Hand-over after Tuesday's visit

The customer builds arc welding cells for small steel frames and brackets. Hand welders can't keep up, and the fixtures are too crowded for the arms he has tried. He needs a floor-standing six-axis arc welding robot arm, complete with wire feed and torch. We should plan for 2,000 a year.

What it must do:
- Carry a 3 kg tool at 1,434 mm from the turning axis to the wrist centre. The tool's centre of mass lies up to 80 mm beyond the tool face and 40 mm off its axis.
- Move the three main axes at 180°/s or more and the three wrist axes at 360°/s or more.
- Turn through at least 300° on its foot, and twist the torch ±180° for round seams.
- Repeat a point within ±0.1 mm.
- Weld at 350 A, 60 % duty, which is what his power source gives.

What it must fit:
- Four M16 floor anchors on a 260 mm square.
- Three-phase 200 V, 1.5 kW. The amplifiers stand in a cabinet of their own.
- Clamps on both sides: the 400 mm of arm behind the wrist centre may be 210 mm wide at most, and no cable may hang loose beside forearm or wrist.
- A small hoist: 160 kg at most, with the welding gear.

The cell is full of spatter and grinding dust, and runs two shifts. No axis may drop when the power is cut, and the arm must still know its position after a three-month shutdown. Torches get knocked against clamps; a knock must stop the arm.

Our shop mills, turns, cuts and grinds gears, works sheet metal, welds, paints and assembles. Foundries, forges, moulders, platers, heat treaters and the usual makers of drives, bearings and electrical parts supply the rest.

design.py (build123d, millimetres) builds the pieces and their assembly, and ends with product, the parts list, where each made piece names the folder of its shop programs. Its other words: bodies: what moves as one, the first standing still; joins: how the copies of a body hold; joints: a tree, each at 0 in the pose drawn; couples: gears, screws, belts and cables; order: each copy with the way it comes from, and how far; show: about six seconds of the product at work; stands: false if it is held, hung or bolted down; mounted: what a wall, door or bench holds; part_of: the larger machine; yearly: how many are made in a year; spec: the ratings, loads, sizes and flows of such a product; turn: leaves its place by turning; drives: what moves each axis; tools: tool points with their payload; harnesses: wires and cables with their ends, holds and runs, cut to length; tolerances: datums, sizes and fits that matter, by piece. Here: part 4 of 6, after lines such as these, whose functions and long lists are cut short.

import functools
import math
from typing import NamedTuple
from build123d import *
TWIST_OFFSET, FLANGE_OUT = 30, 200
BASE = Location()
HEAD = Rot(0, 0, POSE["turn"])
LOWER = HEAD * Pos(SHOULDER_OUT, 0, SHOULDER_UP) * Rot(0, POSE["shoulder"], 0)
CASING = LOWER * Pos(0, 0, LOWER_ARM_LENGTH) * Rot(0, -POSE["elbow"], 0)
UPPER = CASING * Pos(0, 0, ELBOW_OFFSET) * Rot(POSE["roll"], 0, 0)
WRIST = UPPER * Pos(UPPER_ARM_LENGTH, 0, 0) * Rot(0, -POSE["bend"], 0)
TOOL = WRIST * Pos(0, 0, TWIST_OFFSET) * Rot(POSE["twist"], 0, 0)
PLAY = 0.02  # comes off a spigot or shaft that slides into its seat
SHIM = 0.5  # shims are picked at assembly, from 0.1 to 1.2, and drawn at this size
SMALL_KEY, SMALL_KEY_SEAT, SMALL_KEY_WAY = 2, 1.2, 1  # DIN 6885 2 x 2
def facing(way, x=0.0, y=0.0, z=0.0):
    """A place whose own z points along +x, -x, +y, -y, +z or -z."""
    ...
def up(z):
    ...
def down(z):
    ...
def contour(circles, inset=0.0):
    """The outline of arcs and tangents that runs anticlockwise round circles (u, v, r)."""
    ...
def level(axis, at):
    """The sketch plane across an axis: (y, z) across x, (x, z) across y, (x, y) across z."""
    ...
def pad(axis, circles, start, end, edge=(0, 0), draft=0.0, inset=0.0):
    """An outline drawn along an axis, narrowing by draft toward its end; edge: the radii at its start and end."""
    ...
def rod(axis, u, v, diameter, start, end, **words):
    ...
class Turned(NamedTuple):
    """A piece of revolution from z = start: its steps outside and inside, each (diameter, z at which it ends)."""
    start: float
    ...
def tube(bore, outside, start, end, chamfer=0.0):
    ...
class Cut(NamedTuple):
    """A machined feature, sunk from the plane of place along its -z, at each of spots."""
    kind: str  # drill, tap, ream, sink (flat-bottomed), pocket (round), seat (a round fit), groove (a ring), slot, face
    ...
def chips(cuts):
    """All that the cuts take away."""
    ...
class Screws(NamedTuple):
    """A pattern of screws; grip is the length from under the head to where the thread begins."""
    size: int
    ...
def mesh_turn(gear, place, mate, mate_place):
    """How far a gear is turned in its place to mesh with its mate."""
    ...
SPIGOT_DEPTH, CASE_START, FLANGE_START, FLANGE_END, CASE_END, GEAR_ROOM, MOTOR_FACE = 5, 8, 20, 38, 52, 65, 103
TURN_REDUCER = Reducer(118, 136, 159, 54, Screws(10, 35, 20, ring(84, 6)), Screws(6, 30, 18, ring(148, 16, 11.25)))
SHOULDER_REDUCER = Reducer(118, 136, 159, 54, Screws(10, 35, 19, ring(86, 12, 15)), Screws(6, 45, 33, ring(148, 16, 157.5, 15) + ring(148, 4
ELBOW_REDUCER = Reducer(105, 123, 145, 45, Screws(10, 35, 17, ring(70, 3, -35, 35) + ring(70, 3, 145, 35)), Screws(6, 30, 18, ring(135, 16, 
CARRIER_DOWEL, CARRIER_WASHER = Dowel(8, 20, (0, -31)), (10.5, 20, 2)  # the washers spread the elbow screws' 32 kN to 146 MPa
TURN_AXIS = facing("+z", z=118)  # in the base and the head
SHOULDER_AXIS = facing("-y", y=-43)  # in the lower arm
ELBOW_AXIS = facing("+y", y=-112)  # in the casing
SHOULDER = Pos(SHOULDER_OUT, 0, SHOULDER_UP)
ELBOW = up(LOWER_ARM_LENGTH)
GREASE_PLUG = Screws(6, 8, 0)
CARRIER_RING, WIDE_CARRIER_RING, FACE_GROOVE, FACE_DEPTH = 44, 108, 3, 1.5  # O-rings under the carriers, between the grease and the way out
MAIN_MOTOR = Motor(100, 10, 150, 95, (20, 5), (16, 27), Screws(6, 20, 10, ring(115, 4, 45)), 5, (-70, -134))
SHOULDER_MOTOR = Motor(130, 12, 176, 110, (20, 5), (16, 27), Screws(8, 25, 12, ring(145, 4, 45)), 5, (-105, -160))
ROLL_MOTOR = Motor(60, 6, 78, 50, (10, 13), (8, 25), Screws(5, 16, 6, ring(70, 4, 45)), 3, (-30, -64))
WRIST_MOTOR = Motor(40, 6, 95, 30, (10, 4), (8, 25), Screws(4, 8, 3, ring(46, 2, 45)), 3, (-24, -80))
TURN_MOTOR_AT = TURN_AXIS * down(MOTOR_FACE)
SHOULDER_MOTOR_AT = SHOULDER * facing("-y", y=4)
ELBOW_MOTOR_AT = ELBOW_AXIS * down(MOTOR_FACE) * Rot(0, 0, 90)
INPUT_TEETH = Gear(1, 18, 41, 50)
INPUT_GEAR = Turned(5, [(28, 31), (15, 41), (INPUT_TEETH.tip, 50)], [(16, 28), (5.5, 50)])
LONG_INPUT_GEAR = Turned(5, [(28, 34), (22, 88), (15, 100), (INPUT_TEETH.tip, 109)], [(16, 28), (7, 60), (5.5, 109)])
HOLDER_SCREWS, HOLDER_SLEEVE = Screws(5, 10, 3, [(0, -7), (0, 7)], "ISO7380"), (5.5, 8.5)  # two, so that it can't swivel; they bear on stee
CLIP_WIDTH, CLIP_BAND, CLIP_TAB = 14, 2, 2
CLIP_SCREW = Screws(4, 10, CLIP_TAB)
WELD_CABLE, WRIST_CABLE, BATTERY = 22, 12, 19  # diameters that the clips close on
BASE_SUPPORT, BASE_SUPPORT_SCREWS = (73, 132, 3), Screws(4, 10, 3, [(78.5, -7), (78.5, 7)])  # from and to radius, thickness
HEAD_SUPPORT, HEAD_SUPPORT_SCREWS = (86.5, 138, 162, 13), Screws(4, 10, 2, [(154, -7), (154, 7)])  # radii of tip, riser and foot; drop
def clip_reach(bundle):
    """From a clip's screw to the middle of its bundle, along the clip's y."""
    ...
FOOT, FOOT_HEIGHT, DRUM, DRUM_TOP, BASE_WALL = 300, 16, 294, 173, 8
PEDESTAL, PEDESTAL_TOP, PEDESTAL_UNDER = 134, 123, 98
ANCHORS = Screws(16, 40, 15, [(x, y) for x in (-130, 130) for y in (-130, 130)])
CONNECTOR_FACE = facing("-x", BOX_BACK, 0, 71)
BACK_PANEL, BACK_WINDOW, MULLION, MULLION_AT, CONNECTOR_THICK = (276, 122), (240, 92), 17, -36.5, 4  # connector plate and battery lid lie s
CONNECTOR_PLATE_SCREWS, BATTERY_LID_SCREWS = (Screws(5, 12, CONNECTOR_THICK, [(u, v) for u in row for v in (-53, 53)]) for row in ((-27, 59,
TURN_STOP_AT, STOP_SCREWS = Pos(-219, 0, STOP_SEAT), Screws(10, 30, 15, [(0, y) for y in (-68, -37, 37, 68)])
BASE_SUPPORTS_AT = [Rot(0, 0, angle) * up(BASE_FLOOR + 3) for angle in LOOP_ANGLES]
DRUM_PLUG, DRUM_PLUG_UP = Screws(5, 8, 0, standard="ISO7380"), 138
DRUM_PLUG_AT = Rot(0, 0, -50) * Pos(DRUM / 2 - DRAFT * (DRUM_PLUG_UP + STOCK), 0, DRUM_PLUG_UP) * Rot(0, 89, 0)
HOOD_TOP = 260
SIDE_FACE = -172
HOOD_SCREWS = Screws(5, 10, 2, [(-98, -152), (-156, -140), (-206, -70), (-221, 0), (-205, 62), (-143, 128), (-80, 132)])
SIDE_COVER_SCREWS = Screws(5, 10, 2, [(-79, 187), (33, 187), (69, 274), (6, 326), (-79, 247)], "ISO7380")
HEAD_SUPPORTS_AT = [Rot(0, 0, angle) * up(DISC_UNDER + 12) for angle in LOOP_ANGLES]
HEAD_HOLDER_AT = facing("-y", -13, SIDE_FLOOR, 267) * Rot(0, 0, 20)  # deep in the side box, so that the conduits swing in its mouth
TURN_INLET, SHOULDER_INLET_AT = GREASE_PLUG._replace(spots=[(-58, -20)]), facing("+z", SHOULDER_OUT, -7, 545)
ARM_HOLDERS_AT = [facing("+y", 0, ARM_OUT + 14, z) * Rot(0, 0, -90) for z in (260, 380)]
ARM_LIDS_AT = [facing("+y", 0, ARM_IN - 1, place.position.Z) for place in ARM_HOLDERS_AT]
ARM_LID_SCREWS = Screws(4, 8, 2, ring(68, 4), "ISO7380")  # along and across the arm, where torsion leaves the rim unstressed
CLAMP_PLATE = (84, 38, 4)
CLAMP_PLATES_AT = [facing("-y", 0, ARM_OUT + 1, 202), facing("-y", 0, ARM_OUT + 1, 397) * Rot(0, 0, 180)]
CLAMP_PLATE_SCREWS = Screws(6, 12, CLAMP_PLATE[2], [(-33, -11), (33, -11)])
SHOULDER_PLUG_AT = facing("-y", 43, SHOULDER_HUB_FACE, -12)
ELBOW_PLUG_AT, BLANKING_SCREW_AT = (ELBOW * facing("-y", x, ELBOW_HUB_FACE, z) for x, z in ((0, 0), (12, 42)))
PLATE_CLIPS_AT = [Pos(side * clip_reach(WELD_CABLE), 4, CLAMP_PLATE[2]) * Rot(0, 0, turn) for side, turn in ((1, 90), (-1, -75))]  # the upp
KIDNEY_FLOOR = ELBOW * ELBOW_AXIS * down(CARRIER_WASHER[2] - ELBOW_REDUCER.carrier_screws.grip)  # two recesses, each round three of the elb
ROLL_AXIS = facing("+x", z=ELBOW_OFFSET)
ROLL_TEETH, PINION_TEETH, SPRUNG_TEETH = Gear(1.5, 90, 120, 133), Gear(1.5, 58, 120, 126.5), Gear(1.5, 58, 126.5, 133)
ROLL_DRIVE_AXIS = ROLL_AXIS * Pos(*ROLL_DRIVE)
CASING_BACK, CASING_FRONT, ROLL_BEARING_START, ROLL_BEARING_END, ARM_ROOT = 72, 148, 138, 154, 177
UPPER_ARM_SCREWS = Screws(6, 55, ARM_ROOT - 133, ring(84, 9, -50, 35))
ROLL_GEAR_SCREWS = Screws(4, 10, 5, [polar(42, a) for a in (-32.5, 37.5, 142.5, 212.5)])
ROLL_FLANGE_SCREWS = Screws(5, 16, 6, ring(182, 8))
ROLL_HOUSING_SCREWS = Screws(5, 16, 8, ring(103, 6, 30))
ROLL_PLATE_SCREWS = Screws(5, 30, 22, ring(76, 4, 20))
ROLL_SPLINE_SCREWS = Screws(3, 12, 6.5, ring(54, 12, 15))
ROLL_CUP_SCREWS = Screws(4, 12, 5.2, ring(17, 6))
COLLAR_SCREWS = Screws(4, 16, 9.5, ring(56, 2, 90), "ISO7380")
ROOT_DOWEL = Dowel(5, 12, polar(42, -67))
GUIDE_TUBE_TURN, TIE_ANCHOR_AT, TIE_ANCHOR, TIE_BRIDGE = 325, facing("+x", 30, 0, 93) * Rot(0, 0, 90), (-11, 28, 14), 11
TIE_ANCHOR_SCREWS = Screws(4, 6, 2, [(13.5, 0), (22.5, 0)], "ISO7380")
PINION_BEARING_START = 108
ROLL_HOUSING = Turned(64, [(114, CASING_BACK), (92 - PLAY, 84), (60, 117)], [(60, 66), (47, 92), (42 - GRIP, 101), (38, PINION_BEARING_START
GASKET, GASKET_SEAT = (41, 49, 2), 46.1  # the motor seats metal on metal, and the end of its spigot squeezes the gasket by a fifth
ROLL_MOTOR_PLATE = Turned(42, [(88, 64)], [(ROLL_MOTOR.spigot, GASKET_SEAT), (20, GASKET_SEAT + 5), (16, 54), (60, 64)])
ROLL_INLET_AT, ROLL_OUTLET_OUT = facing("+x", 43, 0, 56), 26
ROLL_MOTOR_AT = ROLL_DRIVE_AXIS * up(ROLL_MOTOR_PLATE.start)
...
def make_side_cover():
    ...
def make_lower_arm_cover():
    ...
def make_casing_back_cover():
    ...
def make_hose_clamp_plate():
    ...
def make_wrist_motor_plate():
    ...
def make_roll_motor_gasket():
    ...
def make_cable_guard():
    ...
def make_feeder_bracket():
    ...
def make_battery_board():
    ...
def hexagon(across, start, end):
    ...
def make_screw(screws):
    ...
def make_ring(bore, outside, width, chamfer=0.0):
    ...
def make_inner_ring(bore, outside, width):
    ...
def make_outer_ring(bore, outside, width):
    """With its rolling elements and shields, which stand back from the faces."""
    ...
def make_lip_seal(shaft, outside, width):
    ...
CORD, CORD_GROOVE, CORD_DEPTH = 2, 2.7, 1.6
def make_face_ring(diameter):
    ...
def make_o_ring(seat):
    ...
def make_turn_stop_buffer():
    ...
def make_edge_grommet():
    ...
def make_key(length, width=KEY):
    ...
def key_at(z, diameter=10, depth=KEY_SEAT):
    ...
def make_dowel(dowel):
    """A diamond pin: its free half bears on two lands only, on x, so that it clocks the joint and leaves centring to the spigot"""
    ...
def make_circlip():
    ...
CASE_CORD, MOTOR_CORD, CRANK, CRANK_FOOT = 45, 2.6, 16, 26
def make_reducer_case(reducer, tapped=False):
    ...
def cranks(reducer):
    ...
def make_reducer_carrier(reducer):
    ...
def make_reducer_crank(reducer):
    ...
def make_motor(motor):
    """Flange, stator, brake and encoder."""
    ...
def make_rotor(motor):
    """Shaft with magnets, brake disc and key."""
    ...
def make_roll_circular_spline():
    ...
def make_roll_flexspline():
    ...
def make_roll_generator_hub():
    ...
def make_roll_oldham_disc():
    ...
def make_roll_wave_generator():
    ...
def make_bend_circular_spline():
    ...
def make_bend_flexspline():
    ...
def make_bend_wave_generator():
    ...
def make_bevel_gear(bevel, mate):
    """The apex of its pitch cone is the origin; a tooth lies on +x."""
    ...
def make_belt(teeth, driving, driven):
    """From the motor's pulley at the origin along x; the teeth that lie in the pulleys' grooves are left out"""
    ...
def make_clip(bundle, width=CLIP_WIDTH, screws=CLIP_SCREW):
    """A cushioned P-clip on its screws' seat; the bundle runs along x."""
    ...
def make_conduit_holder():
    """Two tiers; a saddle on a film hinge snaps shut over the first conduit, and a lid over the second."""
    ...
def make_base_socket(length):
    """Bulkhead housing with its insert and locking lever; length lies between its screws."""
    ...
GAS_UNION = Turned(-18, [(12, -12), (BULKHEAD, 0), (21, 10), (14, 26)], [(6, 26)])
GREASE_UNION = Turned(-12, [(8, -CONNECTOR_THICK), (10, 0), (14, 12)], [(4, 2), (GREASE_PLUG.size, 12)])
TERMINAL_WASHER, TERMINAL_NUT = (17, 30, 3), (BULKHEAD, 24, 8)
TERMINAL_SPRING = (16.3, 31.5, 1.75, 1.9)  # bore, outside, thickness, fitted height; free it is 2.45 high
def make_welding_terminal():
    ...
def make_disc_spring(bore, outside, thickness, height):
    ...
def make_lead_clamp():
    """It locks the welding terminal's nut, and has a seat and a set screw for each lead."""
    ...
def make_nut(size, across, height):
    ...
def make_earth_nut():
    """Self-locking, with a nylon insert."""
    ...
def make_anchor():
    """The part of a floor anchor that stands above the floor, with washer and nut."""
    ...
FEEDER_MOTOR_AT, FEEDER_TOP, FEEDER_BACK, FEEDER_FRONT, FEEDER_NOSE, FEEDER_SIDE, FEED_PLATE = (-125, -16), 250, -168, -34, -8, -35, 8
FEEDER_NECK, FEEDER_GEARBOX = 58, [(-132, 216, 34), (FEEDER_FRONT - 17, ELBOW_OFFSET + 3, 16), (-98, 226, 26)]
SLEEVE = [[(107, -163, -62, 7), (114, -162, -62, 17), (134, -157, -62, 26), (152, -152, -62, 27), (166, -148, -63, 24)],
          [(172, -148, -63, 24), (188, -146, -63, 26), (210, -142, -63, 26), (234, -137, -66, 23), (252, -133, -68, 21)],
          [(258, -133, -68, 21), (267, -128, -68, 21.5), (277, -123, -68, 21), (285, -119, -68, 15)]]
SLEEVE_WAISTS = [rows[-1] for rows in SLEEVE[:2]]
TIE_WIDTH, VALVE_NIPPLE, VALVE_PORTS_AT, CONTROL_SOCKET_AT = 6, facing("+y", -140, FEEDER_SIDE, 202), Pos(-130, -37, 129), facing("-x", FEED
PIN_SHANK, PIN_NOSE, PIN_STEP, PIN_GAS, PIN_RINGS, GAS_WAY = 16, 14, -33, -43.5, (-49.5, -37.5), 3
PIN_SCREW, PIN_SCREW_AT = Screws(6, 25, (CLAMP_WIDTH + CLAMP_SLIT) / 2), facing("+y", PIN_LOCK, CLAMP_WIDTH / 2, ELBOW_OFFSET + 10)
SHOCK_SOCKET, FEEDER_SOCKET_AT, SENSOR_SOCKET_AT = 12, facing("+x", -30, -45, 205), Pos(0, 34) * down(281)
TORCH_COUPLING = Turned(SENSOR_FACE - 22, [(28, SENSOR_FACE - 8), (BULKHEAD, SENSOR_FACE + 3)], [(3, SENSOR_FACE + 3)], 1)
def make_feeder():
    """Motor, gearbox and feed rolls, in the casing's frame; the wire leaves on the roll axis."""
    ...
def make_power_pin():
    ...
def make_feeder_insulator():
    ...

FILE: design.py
def make_gas_valve():
    """The feeder's gas valve and plugs in their sleeve."""
    with BuildPart() as valve:
        for rows in SLEEVE:
            add(Solid.make_loft([level("z", z) * contour([circle]) for z, *circle in rows]))
        add([pad("z", [circle], z, z + TIE_WIDTH) for z, *circle in SLEEVE_WAISTS])
        add([hexagon(14, -16, 0).moved(VALVE_NIPPLE), rod("z", 0, 0, 10, 0, 10).moved(VALVE_NIPPLE)])
        add(pad("x", centred(30, 18, 3, (-2, 0)), -24, 0).moved(VALVE_PORTS_AT))
        add(rod("z", 0, 0, GAS_WAY + 1, -30, 10).moved(VALVE_NIPPLE), mode=Mode.SUBTRACT)
    return valve.part


def make_cable_tie(outline):
    return plate([(u, v, r + 1.4) for u, v, r in outline], TIE_WIDTH, windows=[outline])


NECK, NECK_START, NECK_STRAIGHT, NECK_RADIUS, NECK_ANGLE, NECK_TAIL = 19, 330, 46, 70, 31, 20
NECK_END_AT = Pos(0, -NECK_RADIUS, NECK_START + NECK_STRAIGHT) * Rot(NECK_ANGLE, 0, 0) * Pos(0, NECK_RADIUS, NECK_TAIL)


def make_sensor_holder():
    with BuildPart() as holder:
        revolve(Turned(SENSOR_FACE - 8, [(30 - 4 * PLAY, SENSOR_FACE), (56, 240), (47, 250), (42, 253), (46, 261), (42, 264)], [(BULKHEAD, 240), (3, 264)], 1).section(), Axis.Z)
        add(pad("x", centred(16, 16, 3, (-27, 256)), -10, 10))
        add([rod("x", -29, 256, 7, -14, 10), rod("x", 0, 257, 7, -26, -20)])  # heads of its clamp screws
        add(chips([Cut("sink", up(SENSOR_FACE + 9), 4, 9, SENSOR_SCREWS.spots), SENSOR_DOWEL.hole(up(SENSOR_FACE), 1)]), mode=Mode.SUBTRACT)
    return holder.part


def make_shock_sensor():
    with BuildPart() as sensor:
        revolve(Turned(264, [(52, 290), (55, 295)], [(8, 295)], 1.5).section(), Axis.Z)
        add(pad("z", [(0, 0, SHOCK_SOCKET / 2), (0, 12, SHOCK_SOCKET / 2)], -8, 0).moved(SENSOR_SOCKET_AT))
    return sensor.part


def make_sensor_boot():
    return turned_piece(Turned(295, [(49, 302), (42, 305), (45, 311), (35, 314), (37, 319), (28, 325)], [(8, 325)], 1.5))


def make_neck_clamp():
    with BuildPart() as clamp:
        revolve(Turned(325, [(31, 330), (35, 345), (28, 350)], [(8, NECK_START), (NECK, 350)], 1).section(), Axis.Z)
        add(pad("x", centred(12, 15, 3, (-18, 337.5)), -8, 8))
        add(rod("x", -19, 337.5, 8.5, -13, 8))
    return clamp.part


def make_torch_neck():
    with BuildPart() as neck:
        revolve(tube(8, NECK, NECK_START, NECK_START + NECK_STRAIGHT).section(), Axis.Z)
        revolve(neck.faces().sort_by(Axis.Z)[-1], Axis((0, -NECK_RADIUS, NECK_START + NECK_STRAIGHT), (1, 0, 0)), NECK_ANGLE)
        add(Solid.revolve(tube(8, NECK, -NECK_TAIL, 0).section(), 360, Axis.Z).moved(NECK_END_AT))
    return neck.part


def make_gas_diffuser():
    return turned_piece(Turned(0, [(21, 17), (16, 30), (11, 58)], [(8, 50), (6, 58)]), [Cut("sink", facing("+x", 6, 0, 42), 2.5, 12)])


def make_gas_nozzle():
    return turned_piece(Turned(17, [(20, 36), (21.5, 48), (20, 82)], [(16, 82)], 1))


def make_contact_tip():
    return turned_piece(Turned(50, [(6, 58), (8, 80), (6, 88)], [(1.3, 88)], 1))


# ---- Where each piece sits
TURN_MOTOR, SHOULDER_MOTOR_ON, ELBOW_MOTOR = HEAD * TURN_MOTOR_AT, HEAD * SHOULDER_MOTOR_AT, CASING * ELBOW_MOTOR_AT
ROLL_MOTOR_ON, BEND_MOTOR, TWIST_MOTOR = CASING * ROLL_MOTOR_AT, UPPER * BEND_MOTOR_AT, UPPER * TWIST_MOTOR_AT
ROLL_FIXED, ROLL_TURNING, ROLL_CARTRIDGE = CASING * ROLL_AXIS, UPPER * facing("+x"), CASING * ROLL_DRIVE_AXIS
PINION = ROLL_CARTRIDGE * Rot(0, 0, mesh_turn(PINION_TEETH, ROLL_CARTRIDGE, ROLL_TEETH, ROLL_TURNING))
BEND_FIXED, BEND_TURNING = UPPER * WRIST_POINT * BEND_AXIS, WRIST * BEND_AXIS
LEFT_PIVOT, NOSE_AT, FLANGE = UPPER * WRIST_POINT * TWIST_INPUT_AXIS, WRIST * TWIST_AXIS, TOOL * facing("+x")
SHAFT_TURN = mesh_turn(TWIST_PINION_TEETH, WRIST * TWIST_SHAFT_AXIS, TWIST_TEETH, FLANGE * Rot(0, 0, TAKE_UP / 2))
LAY_SHAFT = WRIST * TWIST_SHAFT_AXIS * Rot(0, 0, SHAFT_TURN)
TWIST_INPUT = WRIST * TWIST_INPUT_AXIS * Rot(0, 0, (180 - SHAFT_TURN * BEVEL_WHEEL.teeth) / BEVEL_PINION.teeth)
BACK_PLATE, HOOD_COVER, BACK_COVER = BASE * CONNECTOR_FACE, HEAD * up(HOOD_TOP), ROLL_FIXED * up(CASING_BACK - SHEET)
BOARD_ON = BACK_PLATE * Pos(*BOARD_AT) * down(CONNECTOR_THICK - STANDOFF)
NOZZLE = FLANGE * NECK_END_AT
ARM_LIDS = [("lower arm", LOWER * place) for place in ARM_LIDS_AT]
HOLDERS = [("head", HEAD * HEAD_HOLDER_AT), *(("lower arm", LOWER * p) for p in ARM_HOLDERS_AT), ("casing", CASING * CASING_HOLDER_AT)]
BASE_SUPPORTS, HEAD_SUPPORTS = [("base", place) for place in BASE_SUPPORTS_AT], [("head", HEAD * place) for place in HEAD_SUPPORTS_AT]
HOOD_CLAMP_ON = HOOD_COVER * HOOD_CLAMP_AT
WELD_CLIPS = [*(("lower arm", LOWER * p * c) for p, c in zip(CLAMP_PLATES_AT, PLATE_CLIPS_AT)), ("casing", CASING * SHELF_CLIP_AT)]
BATTERY_CLIP = BACK_PLATE * BATTERY_CLIP_AT
TERMINAL_OUTSIDE, TERMINAL_INSIDE = BACK_PLATE * Pos(*WELD_STUD_AT, CONNECTOR_THICK), BACK_PLATE * Pos(*WELD_STUD_AT) * down(0)
TERMINAL_SPRING_AT = TERMINAL_INSIDE * up(TERMINAL_COLLAR.end + TERMINAL_WASHER[2])
TERMINAL_NUT_AT = TERMINAL_SPRING_AT * up(TERMINAL_SPRING[3])
GREASE_OUTLET = BACK_PLATE * Pos(*GREASE_UNION_AT, CONNECTOR_THICK)
GUIDE = ROLL_TURNING * Rot(0, 0, GUIDE_TUBE_TURN)
WRIST_CLIPS, WRIST_ANCHOR = [("casing", CASING * place) for place in (CASING_CLIP_AT, NECK_CLIP_AT)], GUIDE * TIE_ANCHOR_AT
BATTERY_LENGTH = 50.5


def in_clip(place, bundle):
    return place * facing("+x", 0, clip_reach(bundle), bundle / 2 + CLIP_BAND + 0.2)


def on(body, *places):
    return [(body, place) for place in places]


def belt_place(motor, pivot):
    toward = (motor.inverse() * pivot).position
    return motor * up(BELT_OUT - BELT_WIDTH / 2) * Rot(0, 0, math.degrees(math.atan2(toward.Y, toward.X)))


def pattern(screws, seats, z=0.0, inward=False):
    """The screws of a pattern with their heads at z over each seat; inward turns them over."""
    return screws, [(body, seat * Pos(*spot) * (down(z) if inward else up(z))) for body, seat in seats for spot in screws.spots]


# name: reducer, body and place of its carrier, of its case and of its motor
MAIN_DRIVES = {
    "Turn": (TURN_REDUCER, ("base", TURN_AXIS), ("head", HEAD * TURN_AXIS), ("head", TURN_MOTOR)),
    "Shoulder": (SHOULDER_REDUCER, ("head", HEAD * SHOULDER * SHOULDER_AXIS), ("lower arm", LOWER * SHOULDER_AXIS), ("head", SHOULDER_MOTOR_ON)),
    "Elbow": (ELBOW_REDUCER, ("lower arm", LOWER * ELBOW * ELBOW_AXIS), ("casing", CASING * ELBOW_AXIS), ("casing", ELBOW_MOTOR)),
}
# name: what it is, bore, outside, width; for each, the bodies of its inner and outer ring and its place
BEARINGS = {
    "Roll bearing": ("crossed roller bearing", (110, 145, 16), [("upper arm", "casing", ROLL_FIXED * up(ROLL_BEARING_START))]),
    "Pinion front bearing": ("ball bearing 6906", (30, 47, 9), [("roll pinion", "casing", ROLL_CARTRIDGE * up(PINION_BEARING_START))]),
    "Pinion rear bearing": ("ball bearing 6905", (25, 42, 9), [("roll pinion", "casing", ROLL_CARTRIDGE * up(92))]),
    "Bend pivot bearing": ("sealed ball bearing 6812", (60, 78, 10), [("wrist", "upper arm", BEND_FIXED * up(44))]),
    "Twist pivot bearing": ("sealed ball bearing 6811", (55, 72, 9), [("upper arm", "wrist", LEFT_PIVOT * up(62))]),
    "Bend input bearing": ("sealed ball bearing 6902", (15, 28, 7), [("bend input", "upper arm", BEND_FIXED * up(60))]),
    "Bend pilot bearing": ("ball bearing 688", (8, 16, 5), [("bend input", "wrist", BEND_FIXED * up(33))]),
    "Twist input bearing": ("sealed ball bearing 6901", (12, 24, 6), [("twist input", "upper arm", LEFT_PIVOT * up(z)) for z in (67, 78)]),
    "Twist shaft rear bearing": ("angular contact ball bearing 7902, paired back to back", (15, 28, 7), [("twist shaft", "wrist", LAY_SHAFT * up(z)) for z in (28, 21)]),
    "Twist shaft front bearing": ("needle bearing NA4901 C3", (12, 24, 13), [("twist shaft", "wrist", LAY_SHAFT * up(161))]),
    "Flange bearing": ("angular contact ball bearing 7812", (60, 78, 10), [("flange", "wrist", NOSE_AT * up(z)) for z in (162, 172)]),
}

SEALS = {
    "Roll front seal": ((130, 142, 7), "casing", ROLL_FIXED * down(174), "Roll bearing flange-1"),
    "Roll rear seal": ((110, 122, 6), "casing", ROLL_FIXED * up(108), "Elbow casing-1"),
    "Roll motor seal": ((10, 20, 5), "casing", ROLL_CARTRIDGE * up(GASKET_SEAT), "Roll motor plate-1"),
    "Twist rear seal": ((65, 78, 6), "wrist", NOSE_AT * up(137), "Wrist body-1"),
    "Twist front seal": ((70, 82, 6), "wrist", NOSE_AT * down(192.5), "Bearing retainer-1"),
}
# name: bore, outside; the body and place of each
SHIMS = {
    "Roll outer shim": ((138, 145), on("casing", ROLL_FIXED * up(ROLL_BEARING_END))),
    "Roll inner shim": ((110, 118), on("upper arm", ROLL_TURNING * up(ROLL_BEARING_END))),
    "Wrist bearing shim": ((73, 78), on("upper arm", BEND_FIXED * up(54)) + on("wrist", NOSE_AT * up(182))),
    "Pinion bearing shim": ((42, 47), on("casing", ROLL_CARTRIDGE * up(PINION_BEARING_START - SHIM))),
    "Bend input shim": ((24, 28), on("upper arm", BEND_FIXED * up(BEND_BEARING_END))),
    "Bevel pinion shim": ((8, 15), on("twist input", TWIST_INPUT * up(TWIST_SHAFT_OUT + BEVEL_PINION.back))),
    "Bevel wheel shim": ((10, 18), on("twist shaft", LAY_SHAFT * up(BEVEL_WHEEL.back))),
}
# name: for each, the pin, its body, the joint's face, and the piece that it is pressed into
DOWELS = {
    "Carrier dowel": [(CARRIER_DOWEL, *drive[1], link) for drive, link in zip(MAIN_DRIVES.values(), ("Base", "Turning head", "Lower arm"))],
    "Case dowel": [(reducer.case_dowel, body, place * up(FLANGE_END), f"{name} reducer case") for name, (reducer, _, (body, place), _) in MAIN_DRIVES.items()],
    "Root dowel": [(ROOT_DOWEL, "upper arm", ROLL_TURNING * up(ARM_ROOT), "Roll shaft")],
    "Flange dowel": [(FLANGE_DOWEL, "flange", FLANGE * up(OUTPUT_SHAFT.end), "Twist output gear")],
    "Torch dowel": [(TOOL_DOWEL, "flange", FLANGE * up(FLANGE_OUT), "Tool flange"), (SENSOR_DOWEL, "flange", FLANGE * up(SENSOR_FACE), "Torch mount")],
}
MOTOR_ENDS = (on("roll rotor", ROLL_CARTRIDGE * up(ROLL_HUB_END)) + on("bend rotor", BEND_MOTOR * up(MOTOR_HUB_END)) + on("twist rotor", TWIST_MOTOR * up(MOTOR_HUB_END))
              + on("twist input", TWIST_INPUT * down(TWIST_SHAFT_OUT + BEVEL_PINION.front)))  # the bevel pinion takes the same screw and washer
SHAFT_ENDS = on("bend input", BEND_FIXED * up(75.2)) + on("twist input", TWIST_INPUT * up(92.7)) + on("twist shaft", LAY_SHAFT * down(BEVEL_WHEEL.front))
WRIST_MOTORS = on("upper arm", BEND_MOTOR, TWIST_MOTOR)
ROLL_GENERATOR = ["Roll generator hub", "Roll Oldham disc", "Roll wave generator"]
INSULATOR_PARTS = ["Feeder insulator", "Insulator insert", "Insulator stud"]
GREASE_PORTS = (on("head", *(HEAD * TURN_AXIS * Pos(*spot, MOTOR_FACE) for spot in TURN_INLET.spots), HEAD * SHOULDER_INLET_AT)
                + on("lower arm", LOWER * SHOULDER_PLUG_AT, LOWER * ELBOW_PLUG_AT) + on("casing", *(CASING * place for place in (ELBOW_INLET_AT, ROLL_OUTLET_AT)), ROLL_CARTRIDGE * ROLL_INLET_AT)
                + pattern(BEND_INLET, on("upper arm", BEND_FIXED), BEND_HOUSING.end)[1]
                + on("wrist", WRIST * BEND_OUTLET_AT, WRIST * TWIST_INLET_AT, WRIST * TWIST_SHAFT_AXIS * down(GEAR_CAP.start)) + on("base", GREASE_OUTLET * up(GREASE_UNION.end)))
# Screws without thread lock are held by their tightening torque; the conical spring washers of those in the drives are left off
SCREWS = {
    "Turn carrier screw": pattern(TURN_REDUCER.carrier_screws, on("base", BASE), PEDESTAL_UNDER, True),
    "Turn case screw": pattern(TURN_REDUCER.case_screws, [MAIN_DRIVES["Turn"][2]], FLANGE_START, True),
    "Turn stop screw": pattern(STOP_SCREWS, on("base", TURN_STOP_AT), STOP_SCREWS.grip),
    "Drum plug screw": pattern(DRUM_PLUG, on("base", DRUM_PLUG_AT)),
    "Shoulder carrier screw": pattern(SHOULDER_REDUCER.carrier_screws, [MAIN_DRIVES["Shoulder"][1]], -19, True),
    "Shoulder case screw": pattern(SHOULDER_REDUCER.case_screws, [MAIN_DRIVES["Shoulder"][2]], FLANGE_END + 33),
    "Elbow carrier screw": pattern(ELBOW_REDUCER.carrier_screws, [MAIN_DRIVES["Elbow"][1]], -17, True),
    "Elbow case screw": pattern(ELBOW_REDUCER.case_screws, [MAIN_DRIVES["Elbow"][2]], FLANGE_START, True),
    "Main motor screw, thread lock": pattern(MAIN_MOTOR.screws, on("head", TURN_MOTOR) + on("casing", ELBOW_MOTOR), -MAIN_MOTOR.flange, True),
    "Shoulder motor screw, thread lock": pattern(SHOULDER_MOTOR.screws, on("head", SHOULDER_MOTOR_ON), -SHOULDER_MOTOR.flange, True),
    "Input gear screw, thread lock": pattern(Screws(5, 35, 23), on("turn rotor", TURN_MOTOR) + on("elbow rotor", ELBOW_MOTOR), INPUT_GEAR.end),
    "Shoulder gear screw, thread lock": pattern(Screws(5, 90, 82), on("shoulder rotor", SHOULDER_MOTOR_ON), LONG_INPUT_GEAR.end),
    "Cable support screw, thread lock": (BASE_SUPPORT_SCREWS, pattern(BASE_SUPPORT_SCREWS, BASE_SUPPORTS, BASE_SUPPORT[2])[1] + pattern(HEAD_SUPPORT_SCREWS, HEAD_SUPPORTS, SHEET)[1]),
    "Earth screw": pattern(EARTH_SCREW, on("casing", *(CASING * place for place in CASING_EARTHS_AT)) + on("upper arm", UPPER * ARM_EARTH_AT), RING_TERMINAL),
    "Power pin screw, thread lock": pattern(PIN_SCREW, on("casing", CASING * PIN_SCREW_AT)),
    "Connector plate screw": pattern(CONNECTOR_PLATE_SCREWS, on("base", BACK_PLATE), CONNECTOR_THICK),
    "Battery lid screw": pattern(BATTERY_LID_SCREWS, on("base", BACK_PLATE), CONNECTOR_THICK),
    "Socket screw": pattern(SOCKET_SCREWS, on("base", BACK_PLATE), CONNECTOR_THICK + SOCKET_SCREWS.grip),
    "Board screw": pattern(BOARD_SCREWS, on("base", BOARD_ON), BOARD[2]),
    "Harness clip screw, thread lock": pattern(CLIP_SCREW, WRIST_CLIPS, CLIP_TAB),
    "Cable anchor screw, thread lock": pattern(TIE_ANCHOR_SCREWS, on("upper arm", WRIST_ANCHOR), SHEET),
    "Hose clip screw, thread lock": pattern(THIN_CLIP_SCREW, WELD_CLIPS + on("base", BATTERY_CLIP), CLIP_TAB),
    "Hood clamp screw, thread lock": pattern(HOOD_CLAMP_SCREWS, on("head", HOOD_CLAMP_ON), CLIP_TAB),
    "Holder screw, thread lock": pattern(HOLDER_SCREWS, HOLDERS, HOLDER_SCREWS.grip),
    "Hood screw": pattern(HOOD_SCREWS, on("head", HOOD_COVER), SHEET),
    "Guard screw": pattern(GUARD_SCREWS, on("head", HOOD_COVER * Pos(*GUARD_AT)), 2 * SHEET),
    "Side cover screw": pattern(SIDE_COVER_SCREWS, on("head", HEAD * facing("-y", y=SIDE_FACE)), SHEET),
    "Lower arm cover screw": pattern(ARM_LID_SCREWS, ARM_LIDS, SHEET),
    "Clamp plate screw, thread lock": pattern(CLAMP_PLATE_SCREWS, on("lower arm", *(LOWER * p for p in CLAMP_PLATES_AT)), CLAMP_PLATE[2]),
    "Grease port screw": pattern(GREASE_PLUG, GREASE_PORTS),
    "Blanking screw": pattern(GREASE_PLUG, on("lower arm", LOWER * BLANKING_SCREW_AT)),
    "Nose outlet screw": pattern(GREASE_PLUG, on("wrist", NOSE_AT * NEEDLE_OUTLET_AT, NOSE_AT * NOSE_OUTLET_AT)),
    "Cable cover screw": pattern(CABLE_COVER_SCREWS, on("casing", CASING * CABLE_COVER_AT), CABLE_COVER_SCREWS.grip),
    "Back cover screw": pattern(BACK_COVER_SCREWS, on("casing", BACK_COVER), 0, True),
    "Bracket screw, thread lock": pattern(BRACKET_SCREWS, on("casing", ROLL_FIXED), BRACKET_BACK, True),
    "Feeder screw, thread lock": pattern(FEEDER_SCREWS, on("casing", CASING), SHELF_TOP - FEEDER_SCREWS.grip, True),
    "Roll flange screw": pattern(ROLL_FLANGE_SCREWS, on("casing", ROLL_FIXED), 162),
    "Roll gear screw": pattern(ROLL_GEAR_SCREWS, on("upper arm", ROLL_TURNING), ROLL_TEETH.end, True),
    "Upper arm screw": pattern(UPPER_ARM_SCREWS, on("upper arm", ROLL_TURNING), ROLL_TEETH.end, True),
    "Roll housing screw": pattern(ROLL_HOUSING_SCREWS, on("casing", ROLL_CARTRIDGE), ROLL_HOUSING.start, True),
    "Roll plate screw": pattern(ROLL_PLATE_SCREWS, on("casing", ROLL_CARTRIDGE), ROLL_MOTOR_PLATE.start, True),
    "Roll motor screw": pattern(ROLL_MOTOR.screws, on("casing", ROLL_MOTOR_ON), -ROLL_MOTOR.flange, True),
    "Roll spline screw": pattern(ROLL_SPLINE_SCREWS, on("casing", ROLL_CARTRIDGE), 59.5, True),
    "Roll cup screw, thread lock": pattern(ROLL_CUP_SCREWS, on("roll pinion", PINION), 87, True),
    "Collar screw, thread lock": pattern(COLLAR_SCREWS, on("roll pinion", PINION), PINION_COLLAR.end),
    "Wrist motor screw, thread lock": pattern(WRIST_MOTOR.screws, WRIST_MOTORS, MOTOR_PLATE[2]),
    "Motor plate screw": pattern(MOTOR_PLATE_SCREWS, WRIST_MOTORS, MOTOR_PLATE_SCREWS.grip),
    "Motor end screw, thread lock": pattern(SMALL_END_SCREW, MOTOR_ENDS, 0.8),
    "Shaft end screw, thread lock": pattern(SHAFT_END_SCREW, SHAFT_ENDS, 1),
    "Bend spline screw": pattern(BEND_SPLINE_SCREWS, on("wrist", BEND_TURNING), 46),
    "Bend hat screw": pattern(BEND_HAT_SCREWS, on("upper arm", BEND_FIXED), BEND_HAT_SEAT),
    "Bend housing screw, thread lock": pattern(BEND_HOUSING_SCREWS, on("upper arm", BEND_FIXED), BEND_HOUSING.end),
    "Twist housing screw": pattern(TWIST_HOUSING_SCREWS, on("upper arm", LEFT_PIVOT), 82.5),
    "Bend cover screw": pattern(RIGHT_COVER_SCREWS, on("upper arm", UPPER * RIGHT_COVER_AT), RIGHT_COVER_SCREWS.grip),
    "Twist cover screw": pattern(LEFT_COVER_SCREWS, on("upper arm", UPPER * LEFT_COVER_AT), LEFT_COVER_SCREWS.grip),
    "Gear cap screw": pattern(GEAR_CAP_SCREWS, on("wrist", WRIST * TWIST_SHAFT_AXIS), GEAR_CAP.start, True),
    "Home mark screw": pattern(HOME_PLUG, on("wrist", WRIST * HOME_PLUG_AT)),
    "Nose screw": pattern(NOSE_SCREWS, on("wrist", NOSE_AT), SEAL_RING.end),
    "Gear ring screw, thread lock": pattern(TAKE_UP_SCREWS, on("flange", FLANGE), TAKE_UP_RING.start, True),
    "Tool flange screw, thread lock": pattern(FLANGE_SCREWS, on("flange", FLANGE), 191),
    "Torch mount screw": pattern(TOOL_SCREWS, on("flange", FLANGE), FLANGE_OUT + TOOL_SCREWS.grip),
    "Sensor screw": pattern(SENSOR_SCREWS, on("flange", FLANGE), SENSOR_FACE - SENSOR_SCREWS.grip, True),
}
FITTED = {
    "Base": on("base", BASE), "Turning head": on("head", HEAD), "Lower arm": on("lower arm", LOWER),
    "Elbow casing": on("casing", CASING), "Upper arm": on("upper arm", UPPER), "Wrist body": on("wrist", WRIST),
    "Anchor": on("base", *(Pos(x, y, FOOT_HEIGHT) for x, y in ANCHORS.spots)),
    **dict.fromkeys(("Turn stop", "Turn stop buffer"), on("base", TURN_STOP_AT)),
    **dict.fromkeys(("Connector plate", "Battery lid"), on("base", BACK_PLATE)),
    **{name: on("base", *(BACK_PLATE * Pos(*spot) * down(z) for spot in EARTH_STUDS_AT)) for name, z in (("Earth stud", CONNECTOR_THICK), ("Earth nut", -RING_TERMINAL))},
    "Encoder socket": on("base", BACK_PLATE * Pos(*SOCKETS_AT[1], CONNECTOR_THICK)),
    "Power socket": on("base", BACK_PLATE * Pos(*SOCKETS_AT[0], CONNECTOR_THICK)),
    "Welding terminal": on("base", TERMINAL_OUTSIDE * up(TERMINAL_SEAT)), "Terminal bush": on("base", TERMINAL_OUTSIDE), "Terminal collar": on("base", TERMINAL_INSIDE),
    "Terminal washer": on("base", TERMINAL_INSIDE * up(TERMINAL_COLLAR.end)), "Terminal disc spring": on("base", TERMINAL_SPRING_AT), "Terminal nut": on("base", TERMINAL_NUT_AT),
    "Lead clamp": on("base", TERMINAL_NUT_AT * up(TERMINAL_NUT[2])), "Grease union": on("base", GREASE_OUTLET),
    "Gas union": on("base", BACK_PLATE * Pos(*GAS_UNION_AT, CONNECTOR_THICK)),
    "Bulkhead nut": on("base", BACK_PLATE * Pos(*GAS_UNION_AT) * down(0)),
    "Standoff": pattern(BOARD_SCREWS, on("base", BOARD_ON), -STANDOFF)[1],
    "Battery board": on("base", BOARD_ON),
    "Encoder battery": on("base", in_clip(BATTERY_CLIP, BATTERY) * up(-BATTERY_LENGTH / 2)),
    "Base cable support": BASE_SUPPORTS, "Head cable support": HEAD_SUPPORTS,
    "Battery clip": on("base", BATTERY_CLIP), "Hose clip": WELD_CLIPS, "Wrist cable clip": WRIST_CLIPS, "Conduit holder": HOLDERS, "Holder sleeve": pattern(HOLDER_SCREWS, HOLDERS)[1],
    "Hood cover": on("head", HOOD_COVER), "Cable guard": on("head", HOOD_COVER * Pos(*GUARD_AT, SHEET)),
    "Edge grommet": on("head", HOOD_COVER), "Rivet bush": on("head", *(HOOD_COVER * Pos(*spot) for spot in RIVET_BUSHES_AT)),
    "Hood cable clamp": on("head", HOOD_CLAMP_ON), "Rating plate": on("head", HOOD_COVER * RATING_PLATE_AT),
    "Side cover": on("head", HEAD * facing("-y", y=SIDE_FACE)),
    "Lower arm cover": ARM_LIDS,
    "Hose clamp plate": on("lower arm", *(LOWER * p for p in CLAMP_PLATES_AT)),
    "Main motor": on("head", TURN_MOTOR) + on("casing", ELBOW_MOTOR),
    **dict.fromkeys(("Main motor rotor", "Input gear"), on("turn rotor", TURN_MOTOR) + on("elbow rotor", ELBOW_MOTOR)),
    "Main motor O-ring": on("head", TURN_MOTOR * up(MOTOR_CORD)) + on("casing", ELBOW_MOTOR * up(MOTOR_CORD)),
    "Shoulder motor": on("head", SHOULDER_MOTOR_ON), "Shoulder motor O-ring": on("head", SHOULDER_MOTOR_ON * up(MOTOR_CORD)),
    **dict.fromkeys(("Shoulder motor rotor", "Shoulder input gear"), on("shoulder rotor", SHOULDER_MOTOR_ON)),
    **{f"{name} reducer carrier": [carrier] for name, (_, carrier, _, _) in MAIN_DRIVES.items()},
    **{f"{name} reducer case": [case] for name, (_, _, case, _) in MAIN_DRIVES.items()},
    **{f"{name} reducer O-ring": on(case[0], case[1] * up(CASE_CORD)) for name, (_, _, case, _) in MAIN_DRIVES.items()},
    **{f"{name} carrier O-ring": on(carrier[0], carrier[1] * up(CORD / 2 - FACE_DEPTH)) for name, (_, carrier, _, _) in MAIN_DRIVES.items()},
    **{f"{name} reducer crank": [(f"{name.lower()} crank {k}", place * Rot(0, 0, mesh_turn(reducer.crank_gear, place, INPUT_TEETH, motor[1])))
                                 for k, place in enumerate((carrier[1] * Pos(*spot) for spot in cranks(reducer)), 1)]
       for name, (reducer, carrier, _, motor) in MAIN_DRIVES.items()},
    "Cable cover": on("casing", CASING * CABLE_COVER_AT), "Casing back cover": on("casing", BACK_COVER),
    **dict.fromkeys(("Feeder bracket", "Wire feeder", "Wire feeder valve"), on("casing", CASING)), **dict.fromkeys(INSULATOR_PARTS, pattern(FEEDER_SCREWS, on("casing", CASING), SHELF_TOP)[1]),
    "Power pin": on("casing", ROLL_FIXED), "Power pin O-ring": on("casing", *(ROLL_FIXED * up(z) for z in PIN_RINGS)),
    "Elbow carrier washer": pattern(ELBOW_REDUCER.carrier_screws, on("lower arm", LOWER * KIDNEY_FLOOR))[1],
    **dict.fromkeys(("Roll shaft", "Roll gear"), on("upper arm", ROLL_TURNING)), "Guide tube": on("upper arm", GUIDE), "Wrist cable anchor": on("upper arm", WRIST_ANCHOR),
    "Long cable tie": on("casing", CASING * up(SLEEVE_WAISTS[1][0])), "Short cable tie": on("casing", CASING * up(SLEEVE_WAISTS[0][0])),
    "Roll bearing flange": on("casing", ROLL_FIXED),
    **dict.fromkeys(("Roll drive housing", "Roll motor plate", "Roll circular spline"), on("casing", ROLL_CARTRIDGE)),
    "Roll motor": on("casing", ROLL_MOTOR_ON), "Roll motor gasket": on("casing", ROLL_CARTRIDGE * down(GASKET_SEAT)),
    "Roll motor rotor": on("roll rotor", ROLL_MOTOR_ON), **dict.fromkeys(ROLL_GENERATOR, on("roll rotor", ROLL_CARTRIDGE)),
    **dict.fromkeys(("Roll pinion", "Sprung pinion", "Roll flexspline"), on("roll pinion", PINION)),
    "Pinion collar": pattern(COLLAR_SCREWS, on("roll pinion", PINION))[1],
    "Pinion spring": on("roll pinion", *(PINION * facing("+y", x, -SPRING_FITTED / 2, PINION_TEETH.end) for x, _ in SPRING_PINS)),
    "Spring pin": on("roll pinion", *(PINION * Pos(x, side * y, PINION_TEETH.end - SPRING_PIN_LENGTH / 2 - side * (SPRING_PIN_LENGTH / 2 - SPRING_PIN_PROUD))
                                      for side in (1, -1) for x, y in SPRING_PINS)),
    "Bend belt cover": on("upper arm", UPPER * RIGHT_COVER_AT), "Twist belt cover": on("upper arm", UPPER * LEFT_COVER_AT),
    "Wrist motor": WRIST_MOTORS, "Wrist motor plate": WRIST_MOTORS,
    "Wrist motor rotor": on("bend rotor", BEND_MOTOR) + on("twist rotor", TWIST_MOTOR),
    **dict.fromkeys(("Pulley spacer", "Bend motor pulley"), on("bend rotor", BEND_MOTOR)),
    **dict.fromkeys(("Flywheel", "Twist motor pulley"), on("twist rotor", TWIST_MOTOR)),
    "Motor plate washer": pattern(MOTOR_PLATE_SCREWS, WRIST_MOTORS, MOTOR_PLATE[2])[1],
    "Motor end washer": MOTOR_ENDS, "Shaft end washer": SHAFT_ENDS,
    "Bend belt": on("upper arm", belt_place(BEND_MOTOR, BEND_FIXED)), "Twist belt": on("upper arm", belt_place(TWIST_MOTOR, LEFT_PIVOT)),
    **dict.fromkeys(("Bend pulley", "Bend input shaft", "Bend wave generator"), on("bend input", BEND_FIXED)),
    **dict.fromkeys(("Bend input housing", "Bend flexspline"), on("upper arm", BEND_FIXED)),
    **dict.fromkeys(("Bend circular spline", "Bend spacer"), on("wrist", BEND_TURNING)),
    "Twist input housing": on("upper arm", LEFT_PIVOT),
    **dict.fromkeys(("Twist pulley", "Twist input shaft", "Twist input spacer"), on("twist input", TWIST_INPUT)),
    "Bevel pinion": on("twist input", TWIST_INPUT * up(TWIST_SHAFT_OUT)), "Bevel wheel": on("twist shaft", LAY_SHAFT),
    "Gear key": on("bend input", BEND_FIXED * key_at(45)) + on("twist shaft", LAY_SHAFT * key_at(15.5)),
    "Bevel pinion key": on("twist input", TWIST_INPUT * key_at(61.5, BEVEL_PINION.bore, SMALL_KEY_SEAT)),
    "Pulley key": on("bend input", BEND_FIXED * key_at(71)) + on("twist input", TWIST_INPUT * key_at(89.5)),

    "Twist pinion shaft": on("twist shaft", LAY_SHAFT), "Gear cap": on("wrist", WRIST * TWIST_SHAFT_AXIS),
    **dict.fromkeys(("Twist output housing", "Bearing retainer"), on("wrist", NOSE_AT)),
    "Twist shaft circlip": on("wrist", WRIST * CIRCLIP_GROOVE.place * down(0) * Rot(0, 0, 180)),
    "Torch washer": pattern(TOOL_SCREWS, on("flange", FLANGE), FLANGE_OUT + 6)[1] + pattern(SENSOR_SCREWS, on("flange", FLANGE), SENSOR_FACE - 6, True)[1],
    **{name: fitted for name, (_, fitted) in SHIMS.items()},
    **{name: [(body, face * Pos(*pin.spot, -pin.length / 2) * Rot(0, 0, -math.degrees(math.atan2(*pin.spot)))) for pin, body, face, _ in pins] for name, pins in DOWELS.items()},
    "Twist gear ring": on("flange", FLANGE * Rot(0, 0, TAKE_UP)),
    "Nose dowel": on("wrist", NOSE_AT * Pos(*NOSE_DOWEL, NOSE_JOINT - 6)),
    **dict.fromkeys(("Twist output gear", "Tool flange", "Torch mount", "Torch coupling", "Sensor holder", "Shock sensor", "Sensor boot", "Neck clamp", "Torch neck"), on("flange", FLANGE)),
    **dict.fromkeys(("Gas diffuser", "Gas nozzle", "Contact tip"), on("flange", NOZZLE)),
    **{f"{name} inner ring": [(inner, place) for inner, _, place in fitted] for name, (_, _, fitted) in BEARINGS.items()},
    **{f"{name} outer ring": [(outer, place) for _, outer, place in fitted] for name, (_, _, fitted) in BEARINGS.items()},
    **{name: on(body, place) for name, (_, body, place, _) in SEALS.items()},
    **{name: fitted for name, (_, fitted) in SCREWS.items()},
}


def copies(name, shape):
    return [place * shape for _, place in FITTED[name]]


def screws(name):
    return copies(name, make_screw(SCREWS[name][0]))


def inner_rings(name):
    return copies(f"{name} inner ring", make_inner_ring(*BEARINGS[name][1]))


def outer_rings(name):
    return copies(f"{name} outer ring", make_outer_ring(*BEARINGS[name][1]))


def seals(name):
    return copies(name, make_lip_seal(*SEALS[name][0]))


def shims(name, notched=False):
    bore, outside = SHIMS[name][0]
    return copies(name, turned_piece(tube(bore + 0.1, outside - 0.1, 0, SHIM), broached=notched and (bore, 0, SHIM)))


def dowels(name):
    return copies(name, make_dowel(DOWELS[name][0][0]))


if __name__ == "__main__":
    assembly = Compound(children=[
        *copies("Base", make_base()),  # Base
        *copies("Turning head", make_turning_head()),  # Turning head
        *copies("Lower arm", make_lower_arm()),  # Lower arm
        *copies("Elbow casing", make_elbow_casing()),  # Elbow casing
        *copies("Upper arm", make_upper_arm()),  # Upper arm
        *copies("Wrist body", make_wrist_body()),  # Wrist body
        *copies("Anchor", make_anchor()),  # Anchor
        *copies("Turn stop", make_turn_stop()),  # Turn stop
        *copies("Turn stop buffer", make_turn_stop_buffer()),  # Turn stop buffer
        *copies("Connector plate", make_connector_plate()),  # Connector plate
        *copies("Battery lid", make_battery_lid()),  # Battery lid
        *copies("Earth stud", make_ring(0, *EARTH_STUD)),  # Earth stud
        *copies("Earth nut", make_earth_nut()),  # Earth nut
        *copies("Encoder socket", make_base_socket(SOCKET_LENGTHS[1])),  # Encoder socket
        *copies("Power socket", make_base_socket(SOCKET_LENGTHS[0])),  # Power socket
        *copies("Welding terminal", make_welding_terminal()),  # Welding terminal
        *copies("Terminal bush", make_terminal_bush()),  # Terminal bush
        *copies("Terminal collar", make_terminal_collar()),  # Terminal collar
        *copies("Terminal washer", make_ring(*TERMINAL_WASHER)),  # Terminal washer
        *copies("Terminal disc spring", make_disc_spring(*TERMINAL_SPRING)),  # Terminal disc spring
        *copies("Terminal nut", make_nut(*TERMINAL_NUT)),  # Terminal nut
        *copies("Lead clamp", make_lead_clamp()),  # Lead clamp
        *copies("Gas union", turned_piece(GAS_UNION)),  # Gas union
        *copies("Grease union", turned_piece(GREASE_UNION)),  # Grease union
        *copies("Bulkhead nut", make_nut(BULKHEAD, 22, 5)),  # Bulkhead nut
        *copies("Standoff", make_ring(3, 4.2, STANDOFF)),  # Standoff
        *copies("Battery board", make_battery_board()),  # Battery board
        *copies("Encoder battery", make_ring(0, BATTERY, BATTERY_LENGTH, 0.8)),  # Encoder battery
        *copies("Base cable support", make_base_cable_support()),  # Base cable support
        *copies("Head cable support", make_head_cable_support()),  # Head cable support
        *copies("Battery clip", make_clip(BATTERY)),  # Battery clip
        *copies("Hose clip", make_clip(WELD_CABLE)),  # Hose clip
        *copies("Wrist cable clip", make_clip(WRIST_CABLE)),  # Wrist cable clip
        *copies("Conduit holder", make_conduit_holder()),  # Conduit holder
        *copies("Holder sleeve", make_ring(*HOLDER_SLEEVE, HOLDER_SCREWS.grip)),  # Holder sleeve
        *copies("Hood cover", make_hood_cover()),  # Hood cover
        *copies("Hood cable clamp", make_clip(WELD_CABLE, HOOD_CLAMP, HOOD_CLAMP_SCREWS)),  # Hood cable clamp
        *copies("Rating plate", make_rating_plate()),  # Rating plate
        *copies("Cable guard", make_cable_guard()),  # Cable guard
        *copies("Edge grommet", make_edge_grommet()),  # Edge grommet
        *copies("Rivet bush", turned_piece(RIVET_BUSH)),  # Rivet bush
        *copies("Side cover", make_side_cover()),  # Side cover
        *copies("Lower arm cover", make_lower_arm_cover()),  # Lower arm cover
        *copies("Hose clamp plate", make_hose_clamp_plate()),  # Hose clamp plate
        *copies("Main motor", make_motor(MAIN_MOTOR)),  # Main motor
        *copies("Main motor rotor", make_rotor(MAIN_MOTOR)),  # Main motor rotor
        *copies("Input gear", make_input_gear()),  # Input gear
        *copies("Main motor O-ring", make_o_ring(MAIN_MOTOR.spigot)),  # Main motor O-ring
        *copies("Shoulder motor", make_motor(SHOULDER_MOTOR)),  # Shoulder motor
        *copies("Shoulder motor O-ring", make_o_ring(SHOULDER_MOTOR.spigot)),  # Shoulder motor O-ring
        *copies("Shoulder motor rotor", make_rotor(SHOULDER_MOTOR)),  # Shoulder motor rotor
        *copies("Shoulder input gear", make_shoulder_input_gear()),  # Shoulder input gear
        *copies("Turn reducer carrier", make_reducer_carrier(TURN_REDUCER)),  # Turn reducer carrier
        *copies("Shoulder reducer carrier", make_reducer_carrier(SHOULDER_REDUCER)),  # Shoulder reducer carrier
        *copies("Elbow reducer carrier", make_reducer_carrier(ELBOW_REDUCER)),  # Elbow reducer carrier
        *copies("Turn reducer case", make_reducer_case(TURN_REDUCER)),  # Turn reducer case
        *copies("Shoulder reducer case", make_reducer_case(SHOULDER_REDUCER, tapped=True)),  # Shoulder reducer case
        *copies("Elbow reducer case", make_reducer_case(ELBOW_REDUCER)),  # Elbow reducer case
        *copies("Turn reducer O-ring", make_o_ring(TURN_REDUCER.case)),  # Turn reducer O-ring
        *copies("Shoulder reducer O-ring", make_o_ring(SHOULDER_REDUCER.case)),  # Shoulder reducer O-ring
        *copies("Elbow reducer O-ring", make_o_ring(ELBOW_REDUCER.case)),  # Elbow reducer O-ring
        *copies("Turn carrier O-ring", make_face_ring(CARRIER_RING)),  # Turn carrier O-ring
        *copies("Shoulder carrier O-ring", make_face_ring(WIDE_CARRIER_RING)),  # Shoulder carrier O-ring
        *copies("Elbow carrier O-ring", make_face_ring(CARRIER_RING)),  # Elbow carrier O-ring
        *copies("Elbow carrier washer", make_ring(*CARRIER_WASHER)),  # Elbow carrier washer
        *copies("Turn reducer crank", make_reducer_crank(TURN_REDUCER)),  # Turn reducer crank
        *copies("Shoulder reducer crank", make_reducer_crank(SHOULDER_REDUCER)),  # Shoulder reducer crank
        *copies("Elbow reducer crank", make_reducer_crank(ELBOW_REDUCER)),  # Elbow reducer crank
        *copies("Cable cover", make_cable_cover()),  # Cable cover
        *copies("Casing back cover", make_casing_back_cover()),  # Casing back cover
        *copies("Feeder bracket", make_feeder_bracket()),  # Feeder bracket
        *copies("Feeder insulator", make_feeder_insulator()),  # Feeder insulator
        *copies("Insulator insert", turned_piece(INSULATOR_INSERT)),  # Insulator insert
        *copies("Insulator stud", turned_piece(INSULATOR_STUD)),  # Insulator stud
        *copies("Power pin", make_power_pin()),  # Power pin
        *copies("Power pin O-ring", make_o_ring(PIN_NOSE)),  # Power pin O-ring
        *copies("Wire feeder", make_feeder()),  # Wire feeder
        *copies("Wire feeder valve", make_gas_valve()),  # Wire feeder valve
        *copies("Roll shaft", make_roll_shaft()),  # Roll shaft
        *copies("Roll gear", make_roll_gear()),  # Roll gear
        *copies("Guide tube", make_guide_tube()),  # Guide tube
        *copies("Wrist cable anchor", make_wrist_cable_anchor()),  # Wrist cable anchor
        *copies("Long cable tie", make_cable_tie([SLEEVE_WAISTS[1][1:], (*FEEDER_MOTOR_AT, FEEDER_NECK / 2)])),  # Long cable tie
        *copies("Short cable tie", make_cable_tie([SLEEVE_WAISTS[0][1:]])),  # Short cable tie
        *copies("Roll bearing flange", make_roll_bearing_flange()),  # Roll bearing flange
        *copies("Roll drive housing", make_roll_drive_housing()),  # Roll drive housing
        *copies("Roll motor plate", make_roll_motor_plate()),  # Roll motor plate
        *copies("Roll circular spline", make_roll_circular_spline()),  # Roll circular spline
        *copies("Roll motor", make_motor(ROLL_MOTOR)),  # Roll motor
        *copies("Roll motor gasket", make_roll_motor_gasket()),  # Roll motor gasket
        *copies("Roll motor rotor", make_rotor(ROLL_MOTOR)),  # Roll motor rotor
        *copies("Roll generator hub", make_roll_generator_hub()),  # Roll generator hub
        *copies("Roll Oldham disc", make_roll_oldham_disc()),  # Roll Oldham disc
        *copies("Roll wave generator", make_roll_wave_generator()),  # Roll wave generator
        *copies("Roll pinion", make_roll_pinion()),  # Roll pinion
        *copies("Sprung pinion", make_sprung_pinion()),  # Sprung pinion
        *copies("Roll flexspline", make_roll_flexspline()),  # Roll flexspline
        *copies("Pinion collar", make_pinion_collar()),  # Pinion collar
        *copies("Pinion spring", make_pinion_spring()),  # Pinion spring
        *copies("Spring pin", make_ring(2.4, SPRING_PIN, SPRING_PIN_LENGTH, 0.2)),  # Spring pin
        *copies("Bend belt cover", make_bend_belt_cover()),  # Bend belt cover
        *copies("Twist belt cover", make_twist_belt_cover()),  # Twist belt cover
        *copies("Wrist motor", make_motor(WRIST_MOTOR)),  # Wrist motor
        *copies("Wrist motor plate", make_wrist_motor_plate()),  # Wrist motor plate
        *copies("Wrist motor rotor", make_rotor(WRIST_MOTOR)),  # Wrist motor rotor
        *copies("Pulley spacer", make_pulley_spacer()),  # Pulley spacer
        *copies("Bend motor pulley", make_bend_motor_pulley()),  # Bend motor pulley
        *copies("Flywheel", make_flywheel()),  # Flywheel
        *copies("Twist motor pulley", make_twist_motor_pulley()),  # Twist motor pulley
        *copies("Motor plate washer", make_ring(*SMALL_WASHER)),  # Motor plate washer
        *copies("Motor end washer", make_ring(3.2, 9, 0.8)),  # Motor end washer
        *copies("Shaft end washer", make_ring(4.3, 12, 1)),  # Shaft end washer
        *copies("Bend belt", make_belt(*BEND_BELT)),  # Bend belt
        *copies("Twist belt", make_belt(*TWIST_BELT)),  # Twist belt
        *copies("Bend pulley", make_bend_pulley()),  # Bend pulley
        *copies("Bend input shaft", make_bend_input_shaft()),  # Bend input shaft
        *copies("Bend wave generator", make_bend_wave_generator()),  # Bend wave generator
        *copies("Bend input housing", make_bend_input_housing()),  # Bend input housing
        *copies("Bend flexspline", make_bend_flexspline()),  # Bend flexspline
        *copies("Bend circular spline", make_bend_circular_spline()),  # Bend circular spline
        *copies("Bend spacer", make_bend_spacer()),  # Bend spacer
        *copies("Twist input housing", make_twist_input_housing()),  # Twist input housing
        *copies("Twist pulley", make_twist_pulley()),  # Twist pulley
        *copies("Twist input shaft", make_twist_input_shaft()),  # Twist input shaft
        *copies("Twist input spacer", make_twist_input_spacer()),  # Twist input spacer
        *copies("Bevel pinion", make_bevel_gear(BEVEL_PINION, BEVEL_WHEEL)),  # Bevel pinion
        *copies("Bevel wheel", make_bevel_gear(BEVEL_WHEEL, BEVEL_PINION)),  # Bevel wheel
        *copies("Bevel pinion key", make_key(8, SMALL_KEY)),  # Bevel pinion key
        *copies("Gear key", make_key(8)),  # Gear key
        *copies("Pulley key", make_key(6)),  # Pulley key
        *copies("Twist pinion shaft", make_twist_pinion_shaft()),  # Twist pinion shaft
        *copies("Gear cap", make_gear_cap()),  # Gear cap
        *copies("Twist output housing", make_twist_output_housing()),  # Twist output housing
        *copies("Bearing retainer", make_bearing_retainer()),  # Bearing retainer
        *copies("Twist shaft circlip", make_circlip()),  # Twist shaft circlip
        *copies("Nose dowel", make_ring(0, 4, 12, 0.3)),  # Nose dowel
        *copies("Twist output gear", make_twist_output_gear()),  # Twist output gear
        *copies("Twist gear ring", make_twist_gear_ring()),  # Twist gear ring
        *copies("Tool flange", make_tool_flange()),  # Tool flange
        *copies("Torch mount", make_torch_mount()),  # Torch mount
        *copies("Torch washer", make_ring(*SMALL_WASHER)),  # Torch washer
        *copies("Torch coupling", turned_piece(TORCH_COUPLING)),  # Torch coupling
        *copies("Sensor holder", make_sensor_holder()),  # Sensor holder
        *copies("Shock sensor", make_shock_sensor()),  # Shock sensor
        *copies("Sensor boot", make_sensor_boot()),  # Sensor boot
        *copies("Neck clamp", make_neck_clamp()),  # Neck clamp
        *copies("Torch neck", make_torch_neck()),  # Torch neck
        *copies("Gas diffuser", make_gas_diffuser()),  # Gas diffuser
        *copies("Gas nozzle", make_gas_nozzle()),  # Gas nozzle
        *copies("Contact tip", make_contact_tip()),  # Contact tip
        *inner_rings("Roll bearing"),  # Roll bearing inner ring
        *inner_rings("Pinion front bearing"),  # Pinion front bearing inner ring
        *inner_rings("Pinion rear bearing"),  # Pinion rear bearing inner ring
        *inner_rings("Bend pivot bearing"),  # Bend pivot bearing inner ring
        *inner_rings("Twist pivot bearing"),  # Twist pivot bearing inner ring
        *inner_rings("Bend input bearing"),  # Bend input bearing inner ring
        *inner_rings("Bend pilot bearing"),  # Bend pilot bearing inner ring
        *inner_rings("Twist input bearing"),  # Twist input bearing inner ring
        *inner_rings("Twist shaft rear bearing"),  # Twist shaft rear bearing inner ring
        *inner_rings("Twist shaft front bearing"),  # Twist shaft front bearing inner ring
        *inner_rings("Flange bearing"),  # Flange bearing inner ring
        *outer_rings("Roll bearing"),  # Roll bearing outer ring
        *outer_rings("Pinion front bearing"),  # Pinion front bearing outer ring
        *outer_rings("Pinion rear bearing"),  # Pinion rear bearing outer ring
        *outer_rings("Bend pivot bearing"),  # Bend pivot bearing outer ring
        *outer_rings("Twist pivot bearing"),  # Twist pivot bearing outer ring
        *outer_rings("Bend input bearing"),  # Bend input bearing outer ring
        *outer_rings("Bend pilot bearing"),  # Bend pilot bearing outer ring
        *outer_rings("Twist input bearing"),  # Twist input bearing outer ring
        *outer_rings("Twist shaft rear bearing"),  # Twist shaft rear bearing outer ring
        *outer_rings("Twist shaft front bearing"),  # Twist shaft front bearing outer ring
        *outer_rings("Flange bearing"),  # Flange bearing outer ring
        *seals("Roll front seal"),  # Roll front seal
        *seals("Roll rear seal"),  # Roll rear seal
        *seals("Roll motor seal"),  # Roll motor seal
        *seals("Twist rear seal"),  # Twist rear seal
        *seals("Twist front seal"),  # Twist front seal
        *shims("Roll outer shim"),  # Roll outer shim
        *shims("Roll inner shim"),  # Roll inner shim
        *shims("Wrist bearing shim"),  # Wrist bearing shim
        *shims("Pinion bearing shim"),  # Pinion bearing shim
        *shims("Bend input shim"),  # Bend input shim
        *shims("Bevel pinion shim"),  # Bevel pinion shim
        *shims("Bevel wheel shim", notched=True),  # Bevel wheel shim
        *dowels("Carrier dowel"),  # Carrier dowel
        *dowels("Case dowel"),  # Case dowel
        *dowels("Root dowel"),  # Root dowel
        *dowels("Flange dowel"),  # Flange dowel
        *dowels("Torch dowel"),  # Torch dowel
        *screws("Turn carrier screw"),  # Turn carrier screw
        *screws("Turn case screw"),  # Turn case screw
        *screws("Turn stop screw"),  # Turn stop screw
        *screws("Drum plug screw"),  # Drum plug screw
        *screws("Shoulder carrier screw"),  # Shoulder carrier screw
        *screws("Shoulder case screw"),  # Shoulder case screw
        *screws("Elbow carrier screw"),  # Elbow carrier screw
        *screws("Elbow case screw"),  # Elbow case screw
        *screws("Main motor screw, thread lock"),  # Main motor screw, thread lock
        *screws("Shoulder motor screw, thread lock"),  # Shoulder motor screw, thread lock
        *screws("Input gear screw, thread lock"),  # Input gear screw, thread lock
        *screws("Shoulder gear screw, thread lock"),  # Shoulder gear screw, thread lock
        *screws("Cable support screw, thread lock"),  # Cable support screw, thread lock
        *screws("Earth screw"),  # Earth screw
        *screws("Power pin screw, thread lock"),  # Power pin screw, thread lock
        *screws("Connector plate screw"),  # Connector plate screw
        *screws("Battery lid screw"),  # Battery lid screw
        *screws("Socket screw"),  # Socket screw
        *screws("Board screw"),  # Board screw
        *screws("Harness clip screw, thread lock"),  # Harness clip screw, thread lock
        *screws("Cable anchor screw, thread lock"),  # Cable anchor screw, thread lock
        *screws("Hose clip screw, thread lock"),  # Hose clip screw, thread lock
        *screws("Hood clamp screw, thread lock"),  # Hood clamp screw, thread lock
        *screws("Holder screw, thread lock"),  # Holder screw, thread lock
        *screws("Hood screw"),  # Hood screw
        *screws("Guard screw"),  # Guard screw
        *screws("Side cover screw"),  # Side cover screw
        *screws("Lower arm cover screw"),  # Lower arm cover screw
        *screws("Clamp plate screw, thread lock"),  # Clamp plate screw, thread lock
        *screws("Grease port screw"),  # Grease port screw
        *screws("Blanking screw"),  # Blanking screw
        *screws("Nose outlet screw"),  # Nose outlet screw
        *screws("Cable cover screw"),  # Cable cover screw
        *screws("Back cover screw"),  # Back cover screw
        *screws("Bracket screw, thread lock"),  # Bracket screw, thread lock
        *screws("Feeder screw, thread lock"),  # Feeder screw, thread lock
        *screws("Roll flange screw"),  # Roll flange screw
        *screws("Roll gear screw"),  # Roll gear screw
        *screws("Upper arm screw"),  # Upper arm screw
        *screws("Roll housing screw"),  # Roll housing screw
        *screws("Roll plate screw"),  # Roll plate screw
        *screws("Roll motor screw"),  # Roll motor screw
        *screws("Roll spline screw"),  # Roll spline screw
